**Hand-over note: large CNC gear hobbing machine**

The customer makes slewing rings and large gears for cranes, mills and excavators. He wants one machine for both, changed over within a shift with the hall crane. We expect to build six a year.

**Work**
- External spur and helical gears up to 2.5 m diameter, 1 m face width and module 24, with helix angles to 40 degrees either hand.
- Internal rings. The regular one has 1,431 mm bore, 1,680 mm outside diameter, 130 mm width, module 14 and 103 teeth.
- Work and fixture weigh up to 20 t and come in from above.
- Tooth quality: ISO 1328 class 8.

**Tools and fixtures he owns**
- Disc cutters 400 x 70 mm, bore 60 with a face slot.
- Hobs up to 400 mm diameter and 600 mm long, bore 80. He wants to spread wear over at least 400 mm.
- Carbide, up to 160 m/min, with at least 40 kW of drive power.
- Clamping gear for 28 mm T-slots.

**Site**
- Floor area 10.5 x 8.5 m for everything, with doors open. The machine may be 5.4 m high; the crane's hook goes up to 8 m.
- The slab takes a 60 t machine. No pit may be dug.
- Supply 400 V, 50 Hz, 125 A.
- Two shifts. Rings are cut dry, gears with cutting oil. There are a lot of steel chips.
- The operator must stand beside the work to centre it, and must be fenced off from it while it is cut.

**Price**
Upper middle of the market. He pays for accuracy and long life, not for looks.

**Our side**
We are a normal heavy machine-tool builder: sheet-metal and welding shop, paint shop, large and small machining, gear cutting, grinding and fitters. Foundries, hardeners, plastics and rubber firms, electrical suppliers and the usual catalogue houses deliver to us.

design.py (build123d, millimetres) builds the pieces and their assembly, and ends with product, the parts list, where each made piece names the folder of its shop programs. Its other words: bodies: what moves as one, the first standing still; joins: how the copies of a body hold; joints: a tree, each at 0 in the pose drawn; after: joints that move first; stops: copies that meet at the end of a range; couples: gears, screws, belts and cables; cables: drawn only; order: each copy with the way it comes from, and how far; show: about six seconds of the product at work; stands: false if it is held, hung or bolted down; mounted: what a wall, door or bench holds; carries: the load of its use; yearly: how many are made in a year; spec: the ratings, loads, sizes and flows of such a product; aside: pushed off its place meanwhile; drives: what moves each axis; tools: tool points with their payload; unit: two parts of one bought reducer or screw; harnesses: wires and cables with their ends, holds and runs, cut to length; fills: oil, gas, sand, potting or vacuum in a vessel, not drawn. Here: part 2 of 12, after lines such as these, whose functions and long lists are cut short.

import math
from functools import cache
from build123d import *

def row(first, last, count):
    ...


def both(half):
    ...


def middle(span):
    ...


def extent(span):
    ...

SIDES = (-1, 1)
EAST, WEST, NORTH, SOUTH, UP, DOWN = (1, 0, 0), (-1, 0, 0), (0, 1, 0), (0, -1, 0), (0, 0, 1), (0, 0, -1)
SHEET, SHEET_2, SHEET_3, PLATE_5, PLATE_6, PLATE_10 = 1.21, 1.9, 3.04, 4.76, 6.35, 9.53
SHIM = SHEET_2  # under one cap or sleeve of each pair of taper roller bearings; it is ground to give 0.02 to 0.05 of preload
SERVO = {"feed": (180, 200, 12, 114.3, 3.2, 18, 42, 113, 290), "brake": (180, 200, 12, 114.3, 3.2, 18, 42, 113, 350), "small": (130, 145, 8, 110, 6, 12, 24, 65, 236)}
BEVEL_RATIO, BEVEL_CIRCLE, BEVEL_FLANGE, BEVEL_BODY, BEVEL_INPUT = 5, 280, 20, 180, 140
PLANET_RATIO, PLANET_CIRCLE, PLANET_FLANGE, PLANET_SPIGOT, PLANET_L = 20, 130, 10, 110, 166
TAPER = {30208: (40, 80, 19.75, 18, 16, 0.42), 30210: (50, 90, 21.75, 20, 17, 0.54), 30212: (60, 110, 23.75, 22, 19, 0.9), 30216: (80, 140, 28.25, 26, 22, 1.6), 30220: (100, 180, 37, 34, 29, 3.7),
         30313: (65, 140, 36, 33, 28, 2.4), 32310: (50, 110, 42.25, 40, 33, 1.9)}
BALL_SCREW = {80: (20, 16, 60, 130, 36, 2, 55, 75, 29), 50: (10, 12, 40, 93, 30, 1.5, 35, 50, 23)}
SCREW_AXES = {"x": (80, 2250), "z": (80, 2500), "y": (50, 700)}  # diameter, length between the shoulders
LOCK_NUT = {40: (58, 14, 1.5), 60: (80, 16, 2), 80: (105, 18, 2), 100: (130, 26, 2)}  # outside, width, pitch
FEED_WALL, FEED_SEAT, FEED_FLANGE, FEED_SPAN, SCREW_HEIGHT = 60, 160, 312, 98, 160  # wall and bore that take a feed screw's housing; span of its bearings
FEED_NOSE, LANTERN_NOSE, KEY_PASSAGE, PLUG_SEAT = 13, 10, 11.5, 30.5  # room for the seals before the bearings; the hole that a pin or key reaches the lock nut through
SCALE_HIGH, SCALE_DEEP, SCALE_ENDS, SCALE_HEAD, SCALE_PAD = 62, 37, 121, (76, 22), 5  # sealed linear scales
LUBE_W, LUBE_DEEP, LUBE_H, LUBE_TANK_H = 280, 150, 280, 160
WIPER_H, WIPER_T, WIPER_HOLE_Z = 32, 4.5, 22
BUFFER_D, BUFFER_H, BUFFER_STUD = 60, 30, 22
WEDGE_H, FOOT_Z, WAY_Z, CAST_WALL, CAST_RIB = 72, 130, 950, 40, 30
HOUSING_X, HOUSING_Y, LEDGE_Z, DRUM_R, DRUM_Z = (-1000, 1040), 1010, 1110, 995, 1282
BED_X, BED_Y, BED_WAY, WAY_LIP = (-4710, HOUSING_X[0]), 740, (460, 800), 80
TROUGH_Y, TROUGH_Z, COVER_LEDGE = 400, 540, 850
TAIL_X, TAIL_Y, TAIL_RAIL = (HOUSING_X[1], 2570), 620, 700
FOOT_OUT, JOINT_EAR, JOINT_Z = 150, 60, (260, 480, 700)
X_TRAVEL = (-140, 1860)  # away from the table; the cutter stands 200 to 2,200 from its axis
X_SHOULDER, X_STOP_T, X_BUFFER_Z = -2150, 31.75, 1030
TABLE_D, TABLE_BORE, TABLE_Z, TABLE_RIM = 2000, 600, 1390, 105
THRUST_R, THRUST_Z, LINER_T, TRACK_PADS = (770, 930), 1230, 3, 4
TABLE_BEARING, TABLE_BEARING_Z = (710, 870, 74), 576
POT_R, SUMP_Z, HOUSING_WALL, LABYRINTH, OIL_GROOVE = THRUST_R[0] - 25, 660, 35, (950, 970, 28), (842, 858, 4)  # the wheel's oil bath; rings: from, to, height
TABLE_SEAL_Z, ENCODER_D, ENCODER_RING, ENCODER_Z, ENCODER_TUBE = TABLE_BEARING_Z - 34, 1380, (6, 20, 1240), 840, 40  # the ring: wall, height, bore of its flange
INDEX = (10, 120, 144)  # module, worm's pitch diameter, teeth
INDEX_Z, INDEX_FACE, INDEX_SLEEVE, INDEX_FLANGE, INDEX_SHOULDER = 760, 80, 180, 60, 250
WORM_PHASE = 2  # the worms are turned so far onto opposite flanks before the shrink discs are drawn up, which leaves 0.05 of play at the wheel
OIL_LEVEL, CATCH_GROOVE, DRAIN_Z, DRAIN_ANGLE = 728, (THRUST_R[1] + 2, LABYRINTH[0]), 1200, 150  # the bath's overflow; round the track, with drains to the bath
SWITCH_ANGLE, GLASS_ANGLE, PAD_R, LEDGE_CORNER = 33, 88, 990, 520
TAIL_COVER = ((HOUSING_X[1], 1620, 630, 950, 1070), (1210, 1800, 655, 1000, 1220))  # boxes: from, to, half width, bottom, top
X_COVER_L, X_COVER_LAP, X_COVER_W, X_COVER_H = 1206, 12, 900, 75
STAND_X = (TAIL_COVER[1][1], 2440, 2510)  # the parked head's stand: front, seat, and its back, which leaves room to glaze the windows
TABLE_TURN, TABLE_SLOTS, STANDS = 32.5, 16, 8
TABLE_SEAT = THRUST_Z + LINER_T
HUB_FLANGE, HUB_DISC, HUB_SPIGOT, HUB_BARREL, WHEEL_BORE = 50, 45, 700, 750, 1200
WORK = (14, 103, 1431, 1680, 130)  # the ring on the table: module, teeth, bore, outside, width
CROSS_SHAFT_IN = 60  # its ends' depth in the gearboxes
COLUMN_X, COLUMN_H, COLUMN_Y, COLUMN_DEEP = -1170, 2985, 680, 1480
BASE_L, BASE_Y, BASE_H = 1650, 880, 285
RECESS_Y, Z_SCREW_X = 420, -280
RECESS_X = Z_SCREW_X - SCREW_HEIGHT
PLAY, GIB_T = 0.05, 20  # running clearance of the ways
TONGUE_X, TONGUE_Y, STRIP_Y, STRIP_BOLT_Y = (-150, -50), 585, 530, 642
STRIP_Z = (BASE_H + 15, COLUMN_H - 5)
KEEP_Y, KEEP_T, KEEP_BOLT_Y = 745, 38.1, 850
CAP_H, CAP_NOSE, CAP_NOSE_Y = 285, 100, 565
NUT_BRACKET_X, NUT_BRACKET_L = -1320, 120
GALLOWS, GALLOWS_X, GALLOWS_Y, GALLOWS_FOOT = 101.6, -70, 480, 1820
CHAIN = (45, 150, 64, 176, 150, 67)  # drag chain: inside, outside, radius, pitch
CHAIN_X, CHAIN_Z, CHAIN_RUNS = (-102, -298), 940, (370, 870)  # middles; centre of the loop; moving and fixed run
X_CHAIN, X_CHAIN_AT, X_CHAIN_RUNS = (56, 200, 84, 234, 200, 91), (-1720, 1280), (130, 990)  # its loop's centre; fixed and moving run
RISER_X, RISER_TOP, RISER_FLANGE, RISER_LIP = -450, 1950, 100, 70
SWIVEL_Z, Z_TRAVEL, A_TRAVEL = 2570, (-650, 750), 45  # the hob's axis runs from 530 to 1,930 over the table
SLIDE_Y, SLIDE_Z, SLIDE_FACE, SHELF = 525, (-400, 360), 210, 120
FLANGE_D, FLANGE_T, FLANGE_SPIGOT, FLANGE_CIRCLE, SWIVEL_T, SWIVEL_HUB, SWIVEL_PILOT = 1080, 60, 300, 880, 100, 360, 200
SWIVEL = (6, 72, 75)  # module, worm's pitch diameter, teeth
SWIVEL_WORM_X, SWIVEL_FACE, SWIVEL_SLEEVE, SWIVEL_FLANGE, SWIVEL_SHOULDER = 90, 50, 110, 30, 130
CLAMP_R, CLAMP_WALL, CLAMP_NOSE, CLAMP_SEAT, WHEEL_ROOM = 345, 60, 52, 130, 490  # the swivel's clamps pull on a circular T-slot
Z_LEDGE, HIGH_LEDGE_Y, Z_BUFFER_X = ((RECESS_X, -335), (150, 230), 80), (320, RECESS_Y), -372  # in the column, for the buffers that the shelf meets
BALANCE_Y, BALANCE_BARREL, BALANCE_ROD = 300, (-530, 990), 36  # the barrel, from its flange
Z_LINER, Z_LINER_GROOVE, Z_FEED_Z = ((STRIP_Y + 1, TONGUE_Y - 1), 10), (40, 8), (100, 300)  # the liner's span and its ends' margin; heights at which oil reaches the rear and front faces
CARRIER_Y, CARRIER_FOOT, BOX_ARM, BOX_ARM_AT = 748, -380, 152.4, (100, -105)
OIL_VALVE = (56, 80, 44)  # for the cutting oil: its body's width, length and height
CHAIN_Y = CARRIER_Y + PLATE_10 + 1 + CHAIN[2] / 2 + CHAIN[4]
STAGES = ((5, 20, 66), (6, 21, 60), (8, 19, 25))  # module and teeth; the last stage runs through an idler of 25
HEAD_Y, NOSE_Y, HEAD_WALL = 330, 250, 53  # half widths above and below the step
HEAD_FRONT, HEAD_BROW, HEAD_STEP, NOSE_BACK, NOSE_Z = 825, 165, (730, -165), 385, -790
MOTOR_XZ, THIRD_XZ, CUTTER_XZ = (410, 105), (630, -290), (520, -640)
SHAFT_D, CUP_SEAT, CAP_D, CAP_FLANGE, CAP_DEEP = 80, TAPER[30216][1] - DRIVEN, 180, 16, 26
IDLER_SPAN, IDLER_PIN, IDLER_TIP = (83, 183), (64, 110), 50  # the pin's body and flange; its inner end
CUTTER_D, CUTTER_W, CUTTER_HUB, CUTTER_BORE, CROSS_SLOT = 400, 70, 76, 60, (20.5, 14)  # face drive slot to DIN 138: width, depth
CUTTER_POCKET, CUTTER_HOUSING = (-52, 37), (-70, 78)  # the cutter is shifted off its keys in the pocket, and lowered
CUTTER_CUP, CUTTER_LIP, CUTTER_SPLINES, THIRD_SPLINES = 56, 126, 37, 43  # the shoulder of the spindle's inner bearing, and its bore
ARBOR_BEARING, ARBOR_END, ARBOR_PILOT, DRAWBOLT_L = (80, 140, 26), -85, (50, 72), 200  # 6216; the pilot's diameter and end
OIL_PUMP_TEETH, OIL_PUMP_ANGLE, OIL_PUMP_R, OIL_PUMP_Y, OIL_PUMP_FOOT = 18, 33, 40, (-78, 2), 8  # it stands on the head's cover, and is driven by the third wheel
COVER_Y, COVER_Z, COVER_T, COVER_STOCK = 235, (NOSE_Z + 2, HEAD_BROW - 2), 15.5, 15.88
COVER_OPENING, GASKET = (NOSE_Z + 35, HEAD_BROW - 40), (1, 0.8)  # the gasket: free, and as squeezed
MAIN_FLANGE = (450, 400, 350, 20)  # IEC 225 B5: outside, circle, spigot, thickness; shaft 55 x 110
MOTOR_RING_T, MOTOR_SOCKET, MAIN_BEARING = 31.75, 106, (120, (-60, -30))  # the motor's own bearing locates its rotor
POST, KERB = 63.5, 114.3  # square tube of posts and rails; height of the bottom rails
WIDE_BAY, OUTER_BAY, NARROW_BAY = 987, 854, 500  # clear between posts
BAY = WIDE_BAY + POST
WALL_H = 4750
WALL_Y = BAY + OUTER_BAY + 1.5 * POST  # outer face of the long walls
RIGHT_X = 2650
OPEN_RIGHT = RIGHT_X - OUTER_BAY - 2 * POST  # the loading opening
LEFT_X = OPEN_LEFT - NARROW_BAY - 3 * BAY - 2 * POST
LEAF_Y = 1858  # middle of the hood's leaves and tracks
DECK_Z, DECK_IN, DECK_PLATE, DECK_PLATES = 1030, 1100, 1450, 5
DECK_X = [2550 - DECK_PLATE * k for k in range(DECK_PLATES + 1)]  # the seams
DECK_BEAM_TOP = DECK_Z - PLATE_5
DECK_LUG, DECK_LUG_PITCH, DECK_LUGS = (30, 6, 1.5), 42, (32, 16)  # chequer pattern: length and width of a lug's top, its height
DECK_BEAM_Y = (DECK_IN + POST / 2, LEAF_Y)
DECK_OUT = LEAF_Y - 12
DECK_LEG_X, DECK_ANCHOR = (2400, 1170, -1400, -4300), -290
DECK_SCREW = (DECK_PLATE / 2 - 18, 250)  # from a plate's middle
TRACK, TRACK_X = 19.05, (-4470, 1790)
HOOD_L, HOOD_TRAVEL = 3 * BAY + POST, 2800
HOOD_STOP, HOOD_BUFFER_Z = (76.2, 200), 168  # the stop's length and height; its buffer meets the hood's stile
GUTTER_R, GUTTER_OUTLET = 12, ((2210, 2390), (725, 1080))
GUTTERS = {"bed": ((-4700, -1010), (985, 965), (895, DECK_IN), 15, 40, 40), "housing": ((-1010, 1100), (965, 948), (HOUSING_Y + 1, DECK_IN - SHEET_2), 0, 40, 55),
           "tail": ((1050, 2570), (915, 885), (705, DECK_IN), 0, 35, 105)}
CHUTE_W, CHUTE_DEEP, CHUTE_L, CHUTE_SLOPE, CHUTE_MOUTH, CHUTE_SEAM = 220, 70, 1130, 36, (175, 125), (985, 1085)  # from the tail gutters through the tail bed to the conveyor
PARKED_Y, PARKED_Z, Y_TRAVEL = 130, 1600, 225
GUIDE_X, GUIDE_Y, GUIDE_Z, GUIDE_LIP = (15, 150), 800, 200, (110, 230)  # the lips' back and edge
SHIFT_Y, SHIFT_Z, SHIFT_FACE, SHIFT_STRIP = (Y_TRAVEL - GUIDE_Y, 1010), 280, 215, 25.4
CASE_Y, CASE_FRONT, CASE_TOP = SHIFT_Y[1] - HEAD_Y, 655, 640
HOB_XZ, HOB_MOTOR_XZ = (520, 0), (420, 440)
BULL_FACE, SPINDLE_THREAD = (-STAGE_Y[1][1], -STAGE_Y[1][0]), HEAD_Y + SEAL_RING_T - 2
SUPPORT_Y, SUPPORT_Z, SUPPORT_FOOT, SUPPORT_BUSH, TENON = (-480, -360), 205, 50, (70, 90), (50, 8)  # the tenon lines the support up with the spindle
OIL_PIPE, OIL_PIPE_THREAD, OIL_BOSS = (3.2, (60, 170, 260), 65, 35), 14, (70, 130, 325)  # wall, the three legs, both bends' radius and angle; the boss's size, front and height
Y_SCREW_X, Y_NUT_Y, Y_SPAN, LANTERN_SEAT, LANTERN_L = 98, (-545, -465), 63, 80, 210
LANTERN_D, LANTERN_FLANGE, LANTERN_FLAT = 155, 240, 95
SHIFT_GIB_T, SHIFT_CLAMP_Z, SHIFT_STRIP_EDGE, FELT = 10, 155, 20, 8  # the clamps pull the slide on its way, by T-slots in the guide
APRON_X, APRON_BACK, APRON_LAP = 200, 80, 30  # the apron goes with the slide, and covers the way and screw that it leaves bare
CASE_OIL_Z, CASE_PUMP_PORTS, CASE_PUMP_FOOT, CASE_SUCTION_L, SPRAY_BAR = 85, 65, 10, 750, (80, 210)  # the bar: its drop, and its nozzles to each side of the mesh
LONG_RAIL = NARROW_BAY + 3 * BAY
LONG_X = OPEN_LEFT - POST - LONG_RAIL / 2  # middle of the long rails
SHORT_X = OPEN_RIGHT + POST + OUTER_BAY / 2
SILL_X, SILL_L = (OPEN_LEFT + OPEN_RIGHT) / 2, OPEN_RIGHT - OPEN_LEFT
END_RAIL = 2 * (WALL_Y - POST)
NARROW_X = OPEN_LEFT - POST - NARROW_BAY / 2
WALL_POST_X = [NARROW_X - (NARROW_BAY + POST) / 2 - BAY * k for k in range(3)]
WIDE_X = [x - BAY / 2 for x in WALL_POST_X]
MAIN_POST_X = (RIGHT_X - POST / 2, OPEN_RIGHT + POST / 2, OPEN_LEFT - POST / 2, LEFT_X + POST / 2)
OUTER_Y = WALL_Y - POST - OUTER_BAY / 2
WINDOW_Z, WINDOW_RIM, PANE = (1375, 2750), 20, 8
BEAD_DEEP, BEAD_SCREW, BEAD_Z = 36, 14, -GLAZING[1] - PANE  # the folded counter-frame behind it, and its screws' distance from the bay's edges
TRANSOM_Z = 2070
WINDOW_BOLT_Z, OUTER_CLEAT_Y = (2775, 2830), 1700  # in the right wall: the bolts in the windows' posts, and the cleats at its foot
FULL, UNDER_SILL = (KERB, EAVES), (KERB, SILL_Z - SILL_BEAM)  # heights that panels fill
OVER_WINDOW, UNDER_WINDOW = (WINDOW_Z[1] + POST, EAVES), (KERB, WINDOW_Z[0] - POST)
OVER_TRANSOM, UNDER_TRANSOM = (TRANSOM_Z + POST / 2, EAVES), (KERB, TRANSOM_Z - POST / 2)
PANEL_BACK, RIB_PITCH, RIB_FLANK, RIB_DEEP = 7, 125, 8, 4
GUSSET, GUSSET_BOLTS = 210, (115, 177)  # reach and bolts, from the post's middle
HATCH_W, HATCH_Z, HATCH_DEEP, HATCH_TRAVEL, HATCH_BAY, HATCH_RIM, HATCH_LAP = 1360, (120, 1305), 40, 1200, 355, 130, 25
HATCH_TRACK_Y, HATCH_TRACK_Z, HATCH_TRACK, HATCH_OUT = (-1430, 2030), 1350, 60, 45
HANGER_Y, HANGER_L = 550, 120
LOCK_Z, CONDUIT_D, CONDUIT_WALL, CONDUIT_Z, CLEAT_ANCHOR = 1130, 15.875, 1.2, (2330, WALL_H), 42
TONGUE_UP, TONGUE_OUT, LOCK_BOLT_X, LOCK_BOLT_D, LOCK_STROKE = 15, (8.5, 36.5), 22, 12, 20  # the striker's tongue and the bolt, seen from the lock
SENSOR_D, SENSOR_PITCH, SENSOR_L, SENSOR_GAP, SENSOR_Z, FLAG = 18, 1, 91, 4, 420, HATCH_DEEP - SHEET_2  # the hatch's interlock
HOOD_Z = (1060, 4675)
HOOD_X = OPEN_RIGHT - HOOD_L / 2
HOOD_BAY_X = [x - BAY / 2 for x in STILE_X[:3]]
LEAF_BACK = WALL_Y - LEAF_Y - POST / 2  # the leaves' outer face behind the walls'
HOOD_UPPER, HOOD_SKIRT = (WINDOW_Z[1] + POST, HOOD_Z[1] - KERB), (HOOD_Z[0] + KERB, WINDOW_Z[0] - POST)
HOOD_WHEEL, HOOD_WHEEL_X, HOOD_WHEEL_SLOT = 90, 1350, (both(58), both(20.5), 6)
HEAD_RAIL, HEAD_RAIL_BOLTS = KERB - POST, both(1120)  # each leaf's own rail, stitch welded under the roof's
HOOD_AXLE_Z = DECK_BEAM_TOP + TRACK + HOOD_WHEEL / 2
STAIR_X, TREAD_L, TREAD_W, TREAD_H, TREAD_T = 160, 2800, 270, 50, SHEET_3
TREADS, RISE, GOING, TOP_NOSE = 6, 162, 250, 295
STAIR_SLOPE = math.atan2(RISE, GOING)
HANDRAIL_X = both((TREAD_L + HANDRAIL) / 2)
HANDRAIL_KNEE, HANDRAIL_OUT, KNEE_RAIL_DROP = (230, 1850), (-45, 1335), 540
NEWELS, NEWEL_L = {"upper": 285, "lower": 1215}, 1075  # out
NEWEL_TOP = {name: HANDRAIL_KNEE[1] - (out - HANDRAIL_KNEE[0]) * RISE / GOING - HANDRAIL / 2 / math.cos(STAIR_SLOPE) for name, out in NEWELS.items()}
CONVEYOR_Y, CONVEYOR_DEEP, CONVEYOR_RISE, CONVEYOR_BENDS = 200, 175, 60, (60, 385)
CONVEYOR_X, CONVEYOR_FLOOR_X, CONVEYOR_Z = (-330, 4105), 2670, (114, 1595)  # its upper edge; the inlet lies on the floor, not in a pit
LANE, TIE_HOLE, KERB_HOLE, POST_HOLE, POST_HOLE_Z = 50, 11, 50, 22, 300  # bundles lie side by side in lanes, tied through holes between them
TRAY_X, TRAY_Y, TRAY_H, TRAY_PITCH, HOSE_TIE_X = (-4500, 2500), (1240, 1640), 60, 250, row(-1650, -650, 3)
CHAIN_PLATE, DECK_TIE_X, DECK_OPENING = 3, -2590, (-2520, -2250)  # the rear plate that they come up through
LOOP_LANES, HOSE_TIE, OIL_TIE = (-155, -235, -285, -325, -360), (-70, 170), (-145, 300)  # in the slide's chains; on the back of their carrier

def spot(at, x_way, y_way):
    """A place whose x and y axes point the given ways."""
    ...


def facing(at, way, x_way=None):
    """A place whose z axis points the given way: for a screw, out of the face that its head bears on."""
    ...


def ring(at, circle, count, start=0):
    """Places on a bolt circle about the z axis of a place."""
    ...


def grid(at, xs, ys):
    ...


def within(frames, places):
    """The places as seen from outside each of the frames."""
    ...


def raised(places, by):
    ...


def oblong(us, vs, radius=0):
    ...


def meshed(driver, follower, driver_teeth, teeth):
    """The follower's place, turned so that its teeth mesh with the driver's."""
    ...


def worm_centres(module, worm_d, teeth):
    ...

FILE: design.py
def wiper_screws(length):
    return grid(Pos(0, WIPER_HOLE_Z, WIPER_T), both(0.3 * length), [0])


def face_to_face(at, half):
    """Two taper roller bearings whose outer rings seat so far to each side of a place."""
    return [at * Pos(0, 0, -half), at * facing((0, 0, half), DOWN)]


def back_to_back(at, number, span):
    """Two whose inner rings seat at the ends of the span."""
    return [at * Pos(0, 0, span[1] - TAPER[number][2]), at * facing((0, 0, span[0] + TAPER[number][2]), DOWN)]


def centres(stage):
    return stage[0] * (stage[1] + stage[2]) / 2


def third_point(a, to_a, b, to_b):
    """The point at those distances from a and b, to the left of the way from a to b."""
    way = Vector(*b) - Vector(*a)
    turn = math.degrees(math.acos((to_a ** 2 + way.length ** 2 - to_b ** 2) / (2 * to_a * way.length)))
    return tuple(Vector(*a) + way.normalized().rotate(Axis.Z, turn) * to_a)[:2]


def servo_sockets(size):
    square, *_, length = SERVO[size]
    return [facing((0, 0.65 * square, z), NORTH) for z in (-0.55 * length, 40.5 - length)]


def lanes(centre, count):
    return [centre + LANE * (k - (count - 1) / 2) for k in range(count)]


def shaft_line(point, y=0):
    return facing((point[0], y, point[1]), NORTH)


def shaft_ends(line, half):
    return [line * facing((0, 0, s * half), (0, 0, s)) for s in SIDES]


def on_side(side, x, z, back=POST / 2, along=EAST):
    """A place in the front (-1) or rear (1) wall, so far behind its face; z points out."""
    return facing((x, side * (WALL_Y - back), z), (0, side, 0), along)


def on_end(end, y, z, back=POST / 2, along=NORTH):
    """The same in the left (-1) or right (1) wall."""
    return facing((RIGHT_X - back if end > 0 else LEFT_X + back, y, z), (end, 0, 0), along)


def on_leaves(xs, z, along=EAST):
    return [on_side(s, x, z, WALL_Y - LEAF_Y, along) for s in SIDES for x in xs]


def on_gutter(name, x):
    """A place on the machine's middle plane, level with a gutter's floor at x and sloping with it."""
    xs, zs, *_ = GUTTERS[name]
    fall = extent(zs) / extent(xs)
    return Pos(x, 0, zs[0] + (x - xs[0]) * fall) * Rot(0, -math.degrees(math.atan(fall)), 0)


def gutters(name):
    return [on_gutter(name, middle(GUTTERS[name][0])) * facing((0, s * DECK_IN, 0), UP, (s, 0, 0)) for s in SIDES]


def gusset_holes(length, posts=()):
    return [s * (length / 2 + POST / 2 - bolt) for s in SIDES for bolt in GUSSET_BOLTS] + [x + s * GUSSET_BOLTS[1] for x in posts for s in SIDES]


def on_stairs(xs, out, z, rise=0):
    """Places on both stairs whose x axis points away from the wall, raised by that angle (radians), with y above it."""
    return [spot((STAIR_X + x, s * (WALL_Y + out), z), (0, s * math.cos(rise), math.sin(rise)), (0, -s * math.sin(rise), math.cos(rise))) for s in SIDES for x in xs]


def handrail_z(out):
    return HANDRAIL_KNEE[1] - (out - HANDRAIL_KNEE[0]) * RISE / GOING


def sloping_rails(outs, drop=0):
    return on_stairs(HANDRAIL_X, middle(outs), handrail_z(middle(outs)) - drop, -STAIR_SLOPE)


def newels(name):
    return on_stairs(HANDRAIL_X, NEWELS[name], NEWEL_TOP[name] - NEWEL_L / 2, math.pi / 2)


def conveyor_line(below, short=0, end=0, head=(CONVEYOR_X[1], CONVEYOR_Z[1])):
    """The conveyor's course, so far below an upper edge that ends at the head, and so short of its ends: (x, z, radius)."""
    slope, radii = math.radians(CONVEYOR_RISE), (CONVEYOR_BENDS[0] + below, CONVEYOR_BENDS[1] - below if below > SHEET_3 else 0)
    knees = [(CONVEYOR_FLOOR_X + z / math.tan(slope) + below * math.tan(slope / 2), z - below, radius) for z, radius in zip((CONVEYOR_Z[0], head[1]), radii)]
    return [(CONVEYOR_X[0] + short, knees[0][1], end), *knees, (head[0] - short, knees[1][1], end)]


BEVEL_SCREWS = ring(facing((0, 0, -BEVEL_FLANGE), DOWN), BEVEL_CIRCLE, 4, 45)
BEVEL_MOTOR = facing((BEVEL_BODY / 2, 0, -BEVEL_INPUT), WEST, UP)
PLANET_SCREWS = ring(facing((0, 0, -PLANET_FLANGE), DOWN), PLANET_CIRCLE, 4, 45)
PLANET_MOTOR = Pos(0, 0, -PLANET_L)
FEED_BOX = Pos(0, 0, -BALL_SCREW[80][3])  # seen from a feed screw's shoulder
FEED_PORT = facing((0, FEED_FLANGE / 2 - 2, -FEED_SPAN - LOCK_NUT[60][1] / 2), NORTH)
X_END, Z_END = (Pos(0, 0, SCREW_AXES[axis][1]) for axis in "xz")
END_BRACKET_SCREWS = [facing((x, 40 - SCREW_HEIGHT, 30), NORTH) for x in both(110)]

X_SCREW_AT = facing((X_SHOULDER, 0, TROUGH_Z + SCREW_HEIGHT), WEST, SOUTH)
ANCHORS = {name: [Pos(x, s * (y + 75), FOOT_Z) * Rot(0, 0, -90 * s) for s in SIDES for x in row(xs[0] + 250, xs[1] - 250, count)]
           for name, xs, y, count in (("bed", BED_X, BED_Y, 4), ("housing", HOUSING_X, HOUSING_Y, 3), ("tail", TAIL_X, TAIL_Y, 2))}
ALL_ANCHORS = [anchor for anchors in ANCHORS.values() for anchor in anchors]
BED_BOLTS = [facing((BED_X[1] - JOINT_EAR, y, z), WEST) for y in both(BED_Y + 75) for z in JOINT_Z]
TAIL_BOLTS = [facing((TAIL_X[0] + JOINT_EAR, y, z), EAST) for y in both(TAIL_Y + 75) for z in JOINT_Z]
BED_DOWELS, TAIL_DOWELS = ([Pos(0, 0, 110) * bolt for bolt in bolts[1::3]] for bolts in (BED_BOLTS, TAIL_BOLTS))
TRACK_PORT, RETURN_PORT, ENCODER_PORT = (facing((0, HOUSING_Y, z), NORTH) for z in (920, OIL_LEVEL + 12, ENCODER_Z))
TRACK_FEED = Pos(0, middle(OIL_GROOVE), THRUST_Z - OIL_GROOVE[2])
BATH_GLASS, BATH_DRAIN, POCKET_DRAIN = (facing((0, -HOUSING_Y, z), SOUTH) for z in (OIL_LEVEL, SUMP_Z + 9, TABLE_BEARING_Z - 9))
ENCODER_SCREWS = grid(Pos(0, 0, 10), both(36), [0])
WORM_LINES = [facing((x, 0, INDEX_Z), SOUTH, WEST) for x in both(worm_centres(*INDEX))]
INDEX_BOXES = raised([WORM_LINES[0], WORM_LINES[1] * Rot(0, 0, 180)], -HOUSING_Y - INDEX_FLANGE)  # back to back on the cross shaft, so that the worms turn opposite ways
INDEX_COVERS = raised(WORM_LINES, HOUSING_Y + INDEX_FLANGE)
INDEX_COVER_SCREWS = ring(Pos(0, 0, PLATE_10), BEVEL_CIRCLE, 4, 45)
X_COVER_SCREWS = [facing((HOUSING_X[0] - 3, y, WAY_Z + 20), WEST) for y in row(-350, 350, 3)]
X_STOPS = [facing((BED_X[0], y, WAY_Z - WAY_LIP / 2), WEST, SOUTH) for y in both(middle(BED_WAY))]
X_STOP_SCREWS = grid(Pos(0, 0, X_STOP_T), both(50), [0])
X_STOP_BUFFER = facing((0, X_BUFFER_Z - X_STOPS[0].position.Z, 0), DOWN)
X_BUFFERS = [facing((HOUSING_X[0], y, X_BUFFER_Z), WEST) for y in both(middle(BED_WAY))]
TAIL_COVER_SCREWS = ([facing((TAIL_COVER[0][0] + 3, y, TAIL_COVER[0][4] + 24), EAST) for y in both(400)],
                     [facing((TAIL_COVER[1][1] - 3, y, TAIL_COVER[1][4] + 24), WEST) for y in both(400)])
DRUM_PADS = [Rot(0, 0, angle) * facing((PAD_R, 0, DRAIN_Z), EAST, UP) for angle in (SWITCH_ANGLE, GLASS_ANGLE)]
TRACK_DRAIN = Rot(0, 0, DRAIN_ANGLE - GLASS_ANGLE) * DRUM_PADS[1]  # plugged; the other drain runs behind the oil glass
HOIST_THREADS = [Pos(HOUSING_X[1] - LEDGE_CORNER, s * (HOUSING_Y - LEDGE_CORNER), LEDGE_Z - 45) * Rot(0, 0, 35 * s) * facing((LEDGE_CORNER + 6, 0, 0), EAST) for s in SIDES]  # shut by bolts
PAD_SCREWS = grid(Pos(0, 0, 10), both(58), [0])
STAND_BOLTS = grid(Pos(0, 0, WAY_Z + 60), (1950, 2250), both(480))

TABLE_AT = Pos(0, 0, TABLE_Z) * Rot(0, 0, TABLE_TURN)
HUB_AT = TABLE_AT * Pos(0, 0, TABLE_SEAT - TABLE_Z)
WHEEL_AT = TABLE_AT * Pos(0, 0, INDEX_Z - TABLE_Z)
HUB_SCREWS = ring(facing((0, 0, -HUB_FLANGE), DOWN), 880, 8, 180 / TABLE_SLOTS)
WHEEL_SCREWS = ring(Pos(0, 0, ENCODER_Z + ENCODER_RING[1] / 2 - INDEX_Z), 1290, 12)  # they also hold the encoder's ring
ENCODER_FLANGE = WHEEL_SCREWS[0].position.Z - INDEX_FACE / 2 - HUB_DISC
INDEX_WORMS = [line * Rot(0, 0, turn + WORM_PHASE) for line, turn in zip(WORM_LINES, (180, 0))]
INDEX_SHIMS = raised(WORM_LINES, HOUSING_Y - SHIM)
INDEX_BEARINGS = [at for line in WORM_LINES for at in face_to_face(line, INDEX_SHOULDER + TAPER[30216][2])]
INDEX_KEY = (-HOUSING_Y - INDEX_FLANGE - 70, -HOUSING_Y - INDEX_FLANGE - 7)
INDEX_INPUTS = within(INDEX_BOXES, [BEVEL_MOTOR])
CROSS_SHAFT_L = 2 * worm_centres(*INDEX) - BEVEL_BODY + 2 * CROSS_SHAFT_IN
CROSS_SHAFT_AT = INDEX_INPUTS[0] * Pos(0, 0, BEVEL_BODY - CROSS_SHAFT_IN)
STANDS_AT = ring(TABLE_AT, 0, STANDS)

COLUMN_AT = Pos(COLUMN_X, 0, WAY_Z)
SLIDE_AT = Pos(COLUMN_X, 0, SWIVEL_Z)
CAP_AT = COLUMN_AT * Pos(0, 0, COLUMN_H)
X_NUT = facing((NUT_BRACKET_X, 0, TROUGH_Z + SCREW_HEIGHT - WAY_Z), EAST, NORTH)
NUT_BRACKET_H = LINER_T - X_NUT.position.Z
NUT_BRACKET_SCREWS = [facing((x, NUT_BRACKET_H - 90, z), SOUTH) for x in both(160) for z in (30, 90)]
COVER_PULL_SCREWS = [facing((x, NUT_BRACKET_H - 60, 0), DOWN) for x in both(100)]
X_COVER_AT = [facing((BED_X[1] - out, 0, COVER_LEDGE), UP, WEST) for out in row(0, 2 * X_COVER_LAP - X_TRAVEL[0], 3)]
KEEPS = [facing((-BASE_L / 2, s * KEEP_BOLT_Y, -WAY_LIP - PLAY), DOWN, (s, 0, 0)) for s in SIDES]
SCALE_HEAD_SCREWS = grid(Pos(0, -1 - SCALE_HEAD[1] / 2, SCALE_DEEP + PLATE_5), both(20), [0])
X_READER = facing((-BASE_L / 2, BED_Y + SCALE_PAD, -210), NORTH, WEST)  # the scale's head, in the column
X_SCALE = COLUMN_AT * X_READER * Pos(middle(X_TRAVEL), 0, 0)
X_READER_TOP = -WAY_LIP - PLAY - KEEP_T - X_READER.position.Z
X_READER_SCREWS = [facing((x, X_READER_TOP - PLATE_5, SCALE_DEEP + 36), SOUTH) for x in both(20)]
X_WIPER_L = extent(BED_WAY)
X_WIPERS = [spot((x, y, 0), way, UP) for x, way in ((0, NORTH), (-BASE_L, SOUTH)) for y in both(middle(BED_WAY))]
X_OILERS = grid(Pos(0, 0, BASE_H), (-BASE_L / 4, -3 * BASE_L / 4), both(BED_Y))
LUBE_PUMP = Pos(-BASE_L / 2, COLUMN_Y, 620) * Rot(0, 0, 180)
LUBE_PUMP_SCREWS = [facing((x, -6, LUBE_TANK_H + 12), SOUTH) for x in both(131)]
LUBE_OUTLETS = [facing((136, y, LUBE_TANK_H + z), EAST) for z, count in ((50, 6), (75, 5)) for y in row(-32, -132, count)]
KEEP_SCREWS = grid(Pos(0, 0, KEEP_T), row(-750, 750, 6), [0])
X_GIB = facing((-BASE_L / 2, BED_WAY[1] + GIB_T, -WAY_LIP / 2), NORTH)
X_GIB_SCREWS = grid(Pos(0, 0, BASE_Y - BED_WAY[1] - GIB_T - 12), row(-600, 600, 3), [0])
STRIPS = [facing((TONGUE_X[1], s * STRIP_BOLT_Y, middle(STRIP_Z)), EAST, (0, 0, s)) for s in SIDES]
STRIP_SCREWS = grid(Pos(0, 0, 25), row(-1250, 1250, 9), [0])
CAP_SCREWS = grid(Pos(0, 0, FEED_WALL), row(-1380, -330, 4), both(590))
Z_SCREW = facing((Z_SCREW_X, 0, 0), DOWN, NORTH)  # in the cap
Z_BOX = Z_SCREW * FEED_BOX * Rot(0, 0, -90)
FEED_SCREWS, FEED_BOXES = [X_SCREW_AT, CAP_AT * Z_SCREW], [X_SCREW_AT * FEED_BOX, CAP_AT * Z_BOX]
FEED_BEARINGS = [at for screw in FEED_SCREWS for at in back_to_back(screw, 30212, (-FEED_SPAN, 0))]
FEED_ENDS, FEED_MOTORS = [FEED_SCREWS[0] * X_END, FEED_SCREWS[1] * Z_END], within(FEED_BOXES, [BEVEL_MOTOR])
Z_NUT = Pos(Z_SCREW_X, 0, SLIDE_Z[0])
Z_GIB = facing((middle(TONGUE_X), TONGUE_Y, middle(SLIDE_Z)), NORTH, UP)
Z_GIB_SCREWS = grid(Pos(0, 0, 8), row(-300, 300, 3), [0])
Z_FLOOR, Z_ROOF = (SWIVEL_Z + SLIDE_Z[0] - WAY_Z + end for end in (Z_TRAVEL[0] - BUFFER_H, Z_TRAVEL[1] + SHELF + BUFFER_H))  # the ledges' faces
LOW_BUFFERS = grid(Pos(0, 0, Z_FLOOR), [Z_BUFFER_X], both(middle(Z_LEDGE[1])))
HIGH_BUFFERS = [facing((Z_BUFFER_X, y, Z_ROOF), DOWN) for y in both(HIGH_LEDGE_Y[0] + 40)]
Z_READER_UP = 70  # the scale's head, over the shelf
Z_READER = facing((RECESS_X, -190, SLIDE_Z[0] + SHELF + Z_READER_UP), EAST, DOWN)
Z_SCALE = SLIDE_AT * Z_READER * Pos(-middle(Z_TRAVEL), 0, 0)
Z_READER_SCREWS = [facing((Z_READER_UP - PLATE_5, y, SCALE_DEEP + 36), WEST) for y in (-24, 12)]
Z_WIPERS = [facing((middle(TONGUE_X), s * (TONGUE_Y + gap), SLIDE_Z[1]), UP, (s, 0, 0)) for s, gap in zip(SIDES, (PLAY, GIB_T))]  # at the ways' side faces
Z_WIPER_L = TONGUE_Y + GIB_T - RECESS_Y
Z_WIPER_SCREWS = grid(Pos(0, 0, WIPER_T), [0], (-85, 25 - Z_WIPER_L))
Z_LINERS = [facing((TONGUE_X[1] - PLAY - LINER_T, y, middle(SLIDE_Z)), EAST) for y in both(middle(Z_LINER[0]))]
Z_FRONT_OILERS = grid(Pos(0, 0, SLIDE_Z[1]), [middle(TONGUE_X) + 10], both(middle(Z_LINER[0])))
Z_SIDE_FEEDS = [facing((middle(TONGUE_X), s * TONGUE_Y, Z_FEED_Z[0]), (0, s, 0)) for s in SIDES]
Z_OILERS = [facing((30, s * SLIDE_Y, Z_FEED_Z[0]), (0, s, 0)) for s in SIDES]
SWIVEL_CLAMPS = [facing((SLIDE_FACE - PLAY - CLAMP_WALL, y, 0), WEST, UP) for y in both(CLAMP_R)]
SWIVEL_CLAMP_SCREWS = grid(Pos(0, 0, 12), both(52), [0])
WHEEL_COVER = facing((TONGUE_X[0] + PLAY, 0, 0), WEST)
WHEEL_COVER_SCREWS = ring(Pos(0, 0, SHEET_3), WHEEL_ROOM + 30, 3, 90)
SHELF_HOLE = Pos(-200, 190, SLIDE_Z[0])  # the nut's oil line passes here
BALANCERS = [Pos(Z_SCREW_X, y, SLIDE_Z[0]) for y in both(BALANCE_Y)]
BALANCE_SCREWS = ring(facing((0, 0, -25), DOWN), 115, 4, 45)
SWIVEL_AT = facing((SLIDE_FACE, 0, 0), EAST, UP)
SWIVEL_WHEEL = facing((SWIVEL_WORM_X, 0, 0), EAST, UP)
SWIVEL_WHEEL_SCREWS = ring(facing((0, 0, -SWIVEL_FACE / 2), DOWN), 280, 8)
SWIVEL_WORM = facing((SWIVEL_WORM_X, 0, worm_centres(*SWIVEL)), SOUTH, DOWN)
A_BOX = SWIVEL_WORM * Pos(0, 0, -SLIDE_Y - SWIVEL_FLANGE)
A_MOTOR = SLIDE_AT * A_BOX * PLANET_MOTOR
SWIVEL_BEARINGS = face_to_face(SLIDE_AT * SWIVEL_WORM, SWIVEL_SHOULDER + TAPER[30210][2])
SWIVEL_COVER = SWIVEL_WORM * Pos(0, 0, SLIDE_Y + SWIVEL_FLANGE)
SWIVEL_SHIM = SWIVEL_WORM * Pos(0, 0, SLIDE_Y - SHIM)
SWIVEL_OILER = facing((TONGUE_X[0] + PLAY, 40, SWIVEL_WORM.position.Z + 40), WEST)  # drips on the worm; the wheel carries the oil on to the hub
SWIVEL_COVER_SCREWS = ring(Pos(0, 0, PLATE_10), PLANET_CIRCLE, 4, 45)
HEAD_BOLTS, HOB_HEAD_BOLTS = ([facing((FLANGE_T / 2, 0, 0), EAST, UP) * Rot(0, 0, s * angle) * Pos(FLANGE_CIRCLE / 2, 0, 0) for s in SIDES for angle in angles]
                              for angles in (row(22.5, 124.5, 4), (22.5, 45, 135)))  # seen from a head's flange
ARM_FLANGE = facing((BOX_ARM_AT[0], SLIDE_Y + 20, BOX_ARM_AT[1]), NORTH)
ARM_SCREWS = grid(Pos(0, 0, PLATE_10), both(55), both(105))
TERMINAL_SCREWS = [facing((x, CARRIER_Y, z), SOUTH) for x in (45, 165) for z in (60, 140)]
OIL_VALVE_AT, OIL_VALVE_SCREWS = facing((OIL_TIE[0], CARRIER_Y, -40), SOUTH), grid(Pos(0, 0, 7), [-OIL_VALVE[0] / 2 - 12], both(28))
GALLOWS_PLATE = Pos(GALLOWS_X - 30, GALLOWS_Y + 45, CAP_H)
GALLOWS_SCREWS = grid(Pos(0, 0, PLATE_10), (-50, 105), both(22))
CHAINS = [facing((x, CHAIN_Y, CHAIN_Z), EAST, NORTH) for x in CHAIN_X]
CHAIN_SCREWS, X_CHAIN_SCREWS = ([facing((radius + way * (high / 2 + PLATE_6), runs[1] - 30, z), (way, 0, 0)) for z in both((inner + wide) / 4)]
                                for (_, inner, high, wide, radius, _), runs, way in ((CHAIN, CHAIN_RUNS, 1), (X_CHAIN, X_CHAIN_RUNS, -1)))
RADIAL_CHAIN = spot((*X_CHAIN_AT, DECK_Z - WAY_Z + X_CHAIN[2] / 2 + X_CHAIN[4]), UP, EAST)
CHAIN_ARM_Z = RADIAL_CHAIN.position.Z + X_CHAIN[4] - X_CHAIN[2] / 2
CHAIN_LANES, TRAY_LANES = lanes(X_CHAIN_AT[1], 4), lanes(middle(TRAY_Y), 6)[::-1]
RISER_EDGE = X_CHAIN_AT[1] + X_CHAIN[3] / 2 + 20
RISER_BEND = [(RISER_X - RISER_FLANGE, COLUMN_Y), (RISER_X, COLUMN_Y), (RISER_X, RISER_EDGE), (RISER_X - RISER_LIP, RISER_EDGE)]
RISER_SCREWS = [facing((RISER_X - RISER_FLANGE + 18, COLUMN_Y + SHEET_3, z), NORTH) for z in row(CHAIN_ARM_Z + 60, RISER_TOP - 160, 3)]
SLIDE_HOLES = [facing((88, s * SLIDE_Y, 100), (0, s, 0)) for s in SIDES]  # for the lines into the clamps' pockets

HEAD_AT = SLIDE_AT * Pos(SLIDE_FACE + SWIVEL_T, 0, 0)
INPUT_SHAFT = shaft_line(MOTOR_XZ)
SECOND_SHAFT = meshed(INPUT_SHAFT, shaft_line(third_point(MOTOR_XZ, centres(STAGES[0]), THIRD_XZ, centres(STAGES[1]))), *STAGES[0][1:])
THIRD_SHAFT = meshed(SECOND_SHAFT, shaft_line(THIRD_XZ), *STAGES[1][1:])
IDLER = meshed(THIRD_SHAFT, shaft_line(third_point(THIRD_XZ, centres(STAGES[2]), CUTTER_XZ, STAGES[2][0] * STAGES[2][2])), *STAGES[2][1:])
CUTTER_SHAFT = meshed(IDLER, shaft_line(CUTTER_XZ), STAGES[2][2], STAGES[2][2])
CUTTER_AT, IDLER_BEARINGS = HEAD_AT * CUTTER_SHAFT, back_to_back(HEAD_AT * IDLER, 32310, IDLER_SPAN)
HEAD_SHAFTS = ((INPUT_SHAFT, HEAD_Y), (SECOND_SHAFT, HEAD_Y), (THIRD_SHAFT, NOSE_Y), (CUTTER_SHAFT, NOSE_Y))
HEAD_BEARINGS = [at for line, half in HEAD_SHAFTS[:3] for at in face_to_face(line, half - CAP_DEEP)] + raised([CUTTER_SHAFT], CUTTER_CUP)
CUTTER_BEARING = face_to_face(CUTTER_AT, NOSE_Y - CAP_DEEP)[1]
DRAWBOLT = facing((0, 0, ARBOR_END), DOWN)
HEAD_CAPS = shaft_ends(*HEAD_SHAFTS[0])[:1] + [end for shaft in HEAD_SHAFTS[1:] for end in shaft_ends(*shaft)]
BEARING_CAP_SCREWS = ring(Pos(0, 0, -CAP_FLANGE / 2), 160, 4, 45)
IDLER_SCREWS = ring(Pos(0, 0, NOSE_Y - CAP_FLANGE / 2), 88, 3)
MOTOR_RING = Pos(0, 0, HEAD_Y)  # seen from an input shaft
MOTOR_RING_SCREWS = ring(Pos(0, 0, 14), 300, 4)
MAIN_MOTOR = MOTOR_RING * facing((0, 0, MOTOR_RING_T), DOWN)
MAIN_MOTOR_SCREWS = ring(facing((0, 0, -MAIN_FLANGE[3]), DOWN), MAIN_FLANGE[1], 8, 22.5)
WHEEL_KEY = Pos(0, 0, 15)

HEAD_COVER = facing((HEAD_FRONT + GASKET[1], 0, 0), EAST)
COVER_ROWS = (COVER_Z[0] + 16, COVER_Z[1] - 16)
HEAD_COVER_SCREWS = grid(Pos(0, 0, COVER_T), both(215), row(*COVER_ROWS, 5)) + grid(Pos(0, 0, COVER_T), [0], COVER_ROWS)
HEAD_DRAIN, HEAD_BREATHER = Pos(-130, NOSE_Z + 50, COVER_T), Pos(250, -120, 340)
CUTTER_SEAL = shaft_line(CUTTER_XZ, CUTTER_POCKET[1])
OIL_PUMP = shaft_line(tuple(Vector(THIRD_XZ) + Vector(0, -centres((STAGES[1][0], OIL_PUMP_TEETH, STAGES[1][2]))).rotate(Axis.Z, OIL_PUMP_ANGLE)))
OIL_PUMP_SHAFT, OIL_PUMP_REACH = meshed(THIRD_SHAFT, OIL_PUMP, STAGES[1][2], OIL_PUMP_TEETH), HEAD_COVER.position.X - OIL_PUMP.position.X
OIL_PUMP_SCREWS = [facing((OIL_PUMP_REACH - OIL_PUMP_FOOT, 52 * s, middle(OIL_PUMP_Y) + 26 * s), WEST) for s in SIDES]
SPRAY_PORT, SUCTION_PORT = (facing((25, s * OIL_PUMP_R, middle(OIL_PUMP_Y)), (0, s, 0)) for s in SIDES)
HEAD_GLASS = Pos(0, CUTTER_XZ[1], COVER_T)
CUTTING_X = (HEAD_AT * CUTTER_SHAFT).position.X + WORK[2] / 2 + 2 * WORK[0] - CUTTER_D / 2 - 0.5  # the column's place at full depth
HEAD_EYES = [Pos(605, 0, 300), Pos(320, 135, 340)]  # each head's centre of gravity lies between its two

DECK_PLATES_AT = [Pos(x - DECK_PLATE / 2, s * (DECK_IN + DECK_OUT) / 2, DECK_Z) for s in SIDES for x in DECK_X[:-1]]
CHAIN_PLATE_AT, RUNOUT_PLATE_AT = DECK_PLATES_AT[DECK_PLATES + CHAIN_PLATE:]
DECK_FEET = [facing((x, s * middle(DECK_BEAM_Y), 0), UP, (s, 0, 0)) for s in SIDES for x in DECK_LEG_X]
CHUTE_TOP = on_gutter("tail", middle(GUTTER_OUTLET[0]))
CHUTE_AT = Pos(0, CHUTE_MOUTH[0], CHUTE_MOUTH[1] - CHUTE_TOP.position.Z) * Rot(CHUTE_SLOPE, 0, 0)
DECK_SCREWS = [Pos(s * DECK_SCREW[0], s * DECK_SCREW[1], 0) for s in SIDES]
DECK_LUGS_AT = [Pos(DECK_LUG_PITCH * (i - (DECK_LUGS[0] - 1) / 2), DECK_LUG_PITCH * (k - (DECK_LUGS[1] - 1) / 2), 0) * Rot(0, 0, 45 + 90 * (k % 2))
                for k in range(DECK_LUGS[1]) for i in range(k % 2, DECK_LUGS[0], 2)]

HOB_AT = Pos(STAND_X[1], PARKED_Y, PARKED_Z) * Rot(0, 0, 180)
HOB_INPUT = shaft_line(HOB_MOTOR_XZ, CASE_Y)
HOB_DRIVE = HOB_INPUT * Rot(0, 180, 0)  # the motor lies inboard, over the hob, so that the head clears the hood at both ends of its shift
HOB_SECOND = meshed(HOB_INPUT, shaft_line(third_point(HOB_XZ, centres(STAGES[1]), HOB_MOTOR_XZ, centres(STAGES[0])), CASE_Y), *STAGES[0][1:])
HOB_SPINDLE = meshed(HOB_SECOND, shaft_line(HOB_XZ, CASE_Y), *STAGES[1][1:])
FLY_SHAFT = HOB_SECOND * Rot(180, 0, 0)  # the second shaft lies end for end here
HOB_BEARINGS = [at for shaft in (HOB_INPUT, HOB_SECOND) for at in face_to_face(shaft, HEAD_Y - CAP_DEEP)]
HOB_CAPS = shaft_ends(HOB_DRIVE, HEAD_Y)[:1] + shaft_ends(HOB_SECOND, HEAD_Y)
HOB_RING = HOB_DRIVE * MOTOR_RING * Rot(0, 0, 45)
SPINDLE_CAPS = shaft_ends(shaft_line(HOB_XZ, CASE_Y), HEAD_Y)
SPINDLE_CAP_SCREWS = ring(Pos(0, 0, 10), 210, 4, 45)
HOB_MIDDLE = Pos(0, 0, -CASE_Y)  # seen from the spindle
CASE_LID = Pos((SHIFT_FACE + CASE_FRONT) / 2 - 10, CASE_Y, CASE_TOP)
CASE_LID_SCREWS = grid(Pos(0, 0, PLATE_10), both(170), both(HEAD_Y - 26))
CASE_PUMP = Pos(HOB_MOTOR_XZ[0] - CASE_LID.position.X - CASE_PUMP_PORTS, 130, PLATE_10)  # on the lid, with its delivery over the input shaft
CASE_PUMP_SCREWS = grid(Pos(0, 0, CASE_PUMP_FOOT), both(CASE_PUMP_PORTS + 35), [0])
CASE_SUCTION, CASE_DELIVERY = (facing((x, 0, 0), DOWN) for x in both(CASE_PUMP_PORTS))
CASE_BREATHER, CASE_GLASS, CASE_DRAIN = Pos(0, 0, PLATE_10), facing((CASE_FRONT, CASE_Y - 150, CASE_OIL_Z), EAST), facing((300, CASE_Y + middle(BULL_FACE), -SHIFT_Z), DOWN)
SHIFT_STRIPS = [facing((GUIDE_LIP[0] - PLAY, middle(SHIFT_Y), s * (SHIFT_Z - SHIFT_STRIP_EDGE)), WEST, (0, s, 0)) for s in SIDES]
SHIFT_STRIP_SCREWS = grid(Pos(0, 0, SHIFT_STRIP), row(-720, 720, 5), [0])
SHIFT_GIB = facing(((GUIDE_LIP[0] + GUIDE_X[1]) / 2, middle(SHIFT_Y), -GUIDE_LIP[1] - SHIFT_GIB_T), DOWN, NORTH)
SHIFT_GIB_SCREWS = grid(Pos(0, 0, 17), both(540), [0])
SHIFT_CLAMPS = [facing((GUIDE_X[1] + PLAY + CLAMP_WALL, 0, z), EAST) for z in both(SHIFT_CLAMP_Z)]
SHIFT_WIPER = Pos(GUIDE_X[1], SHIFT_Y[0] + 2 * FELT, 0)
APRON_BEND = [(x, s * (SHIFT_Z + 3)) for x, s in ((APRON_BACK, 1), (APRON_X, 1), (APRON_X, -1), (APRON_BACK, -1))]
APRON_SCREWS = [facing((APRON_X + SHEET_2, SHIFT_Y[0] + APRON_LAP / 2, z), EAST) for z in both(220)]
SUPPORT_BOLTS = [facing((SHIFT_FACE + SUPPORT_FOOT, middle(SUPPORT_Y) + y, z), EAST) for y in both(55) for z in both(170)]
HOB_EYES = [Pos(180, -505, SHIFT_Z), Pos(420, CASE_Y + HEAD_Y + 40, CASE_TOP)]
SUPPORT_EYE = facing((SHIFT_FACE + SUPPORT_FOOT / 2, middle(SUPPORT_Y), SUPPORT_Z), UP)
SHIFT_NIPPLES = [facing((SHIFT_FACE, 100, z), EAST) for z in both(GUIDE_Z - 10)]
NUT_NIPPLE, BUSH_NIPPLE = facing((SHIFT_FACE - 32, Y_NUT_Y[0] + 18, 0), EAST), facing((HOB_XZ[0] + 90, middle(SUPPORT_Y), 0), EAST)
OIL_OUTLET, OIL_INLET = facing((OIL_BOSS[1], 0, OIL_BOSS[2]), EAST, DOWN), Pos(OIL_BOSS[1] - 42, 0, OIL_BOSS[2] + 55)
OIL_PIPE_KNEE = Pos(0, 0, OIL_PIPE[1][0]) * Rot(0, OIL_PIPE[3], 0) * Pos(0, 0, OIL_PIPE[1][1])
OIL_PIPE_END = Pos(OIL_PIPE_KNEE.position) * Pos(0, 0, OIL_PIPE[1][2])
Y_SCREW = facing((Y_SCREW_X, -GUIDE_Y - LANTERN_NOSE, 0), NORTH, UP)
Y_NUT = facing((Y_SCREW_X, Y_NUT_Y[0], 0), NORTH, UP)
Y_BOX = Y_SCREW * Pos(0, 0, -LANTERN_L)
Y_MOTOR, SHIFT_BEARINGS = HOB_AT * Y_BOX * PLANET_MOTOR, back_to_back(HOB_AT * Y_SCREW, 30208, (-Y_SPAN, 0))
SPINDLE_AT = HOB_AT * HOB_SPINDLE
SPINDLE_BEARINGS = back_to_back(SPINDLE_AT, 30220, both(HEAD_Y))
SECOND_SHAFTS = [HEAD_AT * SECOND_SHAFT, HOB_AT * FLY_SHAFT]
MOTOR_RINGS = [HEAD_AT * INPUT_SHAFT * MOTOR_RING, HOB_AT * HOB_RING]
MAIN_MOTORS = within([HEAD_AT * INPUT_SHAFT, HOB_AT * HOB_DRIVE], [MAIN_MOTOR])
LANTERN_SCREWS = grid(facing((0, 0, LANTERN_NOSE - 20), DOWN), both(100), both(32))
LANTERN_PORT = facing((0, LANTERN_D / 2 - 2, -Y_SPAN - LOCK_NUT[40][1] / 2), NORTH)

WIDE_PANELS = [on_side(s, x, middle(FULL), PANEL_BACK) for s in SIDES for x in (WIDE_X if s > 0 else WIDE_X[:2])] + [on_end(-1, y, middle(FULL), PANEL_BACK) for y in both(BAY / 2)]
OUTER_PANELS = [on_side(s, SHORT_X, middle(FULL), PANEL_BACK) for s in SIDES] + [on_end(e, y, middle(FULL), PANEL_BACK) for e in (1, -1) for y in both(OUTER_Y)]
NARROW_PANELS = [on_side(s, NARROW_X, middle(FULL), PANEL_BACK) for s in SIDES]
GABLE_PANELS = [on_end(1, y, middle(OVER_WINDOW), PANEL_BACK) for y in both(BAY / 2)]
UPPER_PANELS, LOWER_PANELS = ([on_side(-1, WIDE_X[2], middle(span), PANEL_BACK)] for span in (OVER_TRANSOM, UNDER_TRANSOM))
WIDE_SILL_PANELS = [on_side(s, SILL_X + x, middle(UNDER_SILL), PANEL_BACK) for s in SIDES for x in both((SILL_L - WIDE_BAY) / 2)]
MIDDLE_SILL_PANELS = [on_side(s, SILL_X, middle(UNDER_SILL), PANEL_BACK) for s in SIDES]
HOOD_PANELS = [on_side(s, x, middle(HOOD_UPPER), LEAF_BACK + PANEL_BACK) for s in SIDES for x in HOOD_BAY_X]
# The walls behind the column are welded frames without gussets
WALL_TRANSOMS = [on_side(-1, WIDE_X[2], TRANSOM_Z)] + [on_end(1, y, WINDOW_Z[1] + POST / 2) for y in both(BAY / 2)]
CLEATS = ([facing((x, s * (WALL_Y - POST), 0), UP, (-s, 0, 0)) for s in SIDES for x in (SHORT_X - 150, WIDE_X[0])]
          + [facing((x, y, 0), UP, SOUTH) for x, half in ((LEFT_X + POST, BAY - 150), (RIGHT_X, OUTER_CLEAT_Y)) for y in both(half)])
HATCH_AT = facing((RIGHT_X + HATCH_OUT + HATCH_DEEP / 2, 0, middle(HATCH_Z)), WEST, SOUTH)
HATCH_OPENING = oblong(both(HATCH_W / 2 - HATCH_RIM), both(extent(HATCH_Z) / 2 - HATCH_RIM), 3)
HANGER_STUD = facing((0, HATCH_Z[1] - HATCH_TRACK_Z, 0), SOUTH)
WALL_WINDOWS = [on_end(1, y, middle(WINDOW_Z), 30) for y in both(BAY / 2)]
HOOD_WINDOWS = [on_side(s, x, middle(WINDOW_Z), LEAF_BACK + PANEL_BACK + SHEET_3) for s in SIDES for x in HOOD_BAY_X]
BEAD_SCREWS = grid(facing((0, 0, BEAD_Z - SHEET_2), DOWN), both(WIDE_BAY / 2 - BEAD_SCREW), both(extent(WINDOW_Z) / 2 - BEAD_SCREW))
# The rails that are bolted to gussets: their place at a height, their length, and the posts between their ends.
RAILS = {"long": (lambda z: [on_side(-1, LONG_X, z)], LONG_RAIL, [x - LONG_X for x in WALL_POST_X]),
         "short": (lambda z: [on_side(s, SHORT_X, z) for s in SIDES], OUTER_BAY, []),
         "end": (lambda z: [on_end(1, 0, z)], END_RAIL, [-BAY, 0, BAY]),
         "sill": (lambda z: [on_side(s, SILL_X, z) for s in SIDES], SILL_L, [])}
TOP_RAILS = [RAILS[name] for name in ("long", "short", "end")]
GUSSET_OUT = (POST + PLATE_5) / 2
TOP_GUSSETS = [spot((rail * Pos(s * (length + POST) / 2, 0, GUSSET_OUT)).position, Plane(rail).x_dir * -s, DOWN) for at, length, _ in TOP_RAILS for rail in at(WALL_H) for s in SIDES]
FOOT_GUSSETS = [spot((rail * Pos(s * (length + POST) / 2, 0, GUSSET_OUT)).position, Plane(rail).x_dir * -s, UP)
                for (at, length, _), ends in zip(TOP_RAILS, ([-1], [1], SIDES)) for rail in at(0) for s in ends]
JAMB_GUSSETS = [spot((x, s * (WALL_Y + PLATE_5 / 2), 0), EAST, UP) for s in SIDES for x in MAIN_POST_X[1:3]]
TEE_GUSSETS = [spot((rail * Pos(x, 0, GUSSET_OUT)).position, Plane(rail).x_dir, DOWN) for at, _, posts in TOP_RAILS for rail in at(WALL_H) for x in posts]
GUSSET_BOLTS_AT = ([rail * Pos(x, 0, POST / 2 + PLATE_5) for at, length, posts in TOP_RAILS for rail in at(WALL_H - POST / 2) for x in gusset_holes(length, posts)]
                   + [rail * Pos(x, 0, POST / 2 + PLATE_5) for at, length, _ in RAILS.values() for rail in at(KERB / 2) for x in gusset_holes(length)]
                   + [on_side(1, LONG_X + x, KERB / 2, -PLATE_5) for x in gusset_holes(LONG_RAIL)[2:]])
HOOD_WHEELS = [on_side(s, HOOD_X + x, HOOD_AXLE_Z, WALL_Y - LEAF_Y) for s in SIDES for x in both(HOOD_WHEEL_X)]
HEAD_RAILS = on_leaves([HOOD_X], HOOD_Z[1] - POST - HEAD_RAIL / 2)
HOOD_BUFFER = facing((-HOOD_STOP[0] / 2, 0, HOOD_BUFFER_Z), WEST)
HOOD_STOPS = [facing((x + s * (BUFFER_H + HOOD_STOP[0] / 2), y, DECK_BEAM_TOP + TRACK), UP, (s, 0, 0)) for x, s in ((OPEN_RIGHT, 1), (OPEN_RIGHT - HOOD_L - HOOD_TRAVEL, -1)) for y in both(LEAF_Y)]
HANGERS = [on_end(1, y, HATCH_TRACK_Z, -HATCH_OUT) for y in both(HANGER_Y)]
LOCK_AT = on_side(-1, MAIN_POST_X[1], LOCK_Z, 0)
LOCK_SCREWS = grid(Pos(0, 0, 45), [0], both(40))
LOCK_BOLT, ESCAPE_RELEASE = facing((LOCK_BOLT_X, TONGUE_UP + LOCK_STROKE - 3, middle(TONGUE_OUT)), SOUTH), Pos(16, -22, 0)
HOOD_SWITCHES = [facing((x, POST - WALL_Y, HOOD_Z[1] - KERB / 2), NORTH) for x in MAIN_POST_X[1:3]]
HOOD_SWITCH_OUT = LEAF_BACK - POST - FLAG - SENSOR_GAP
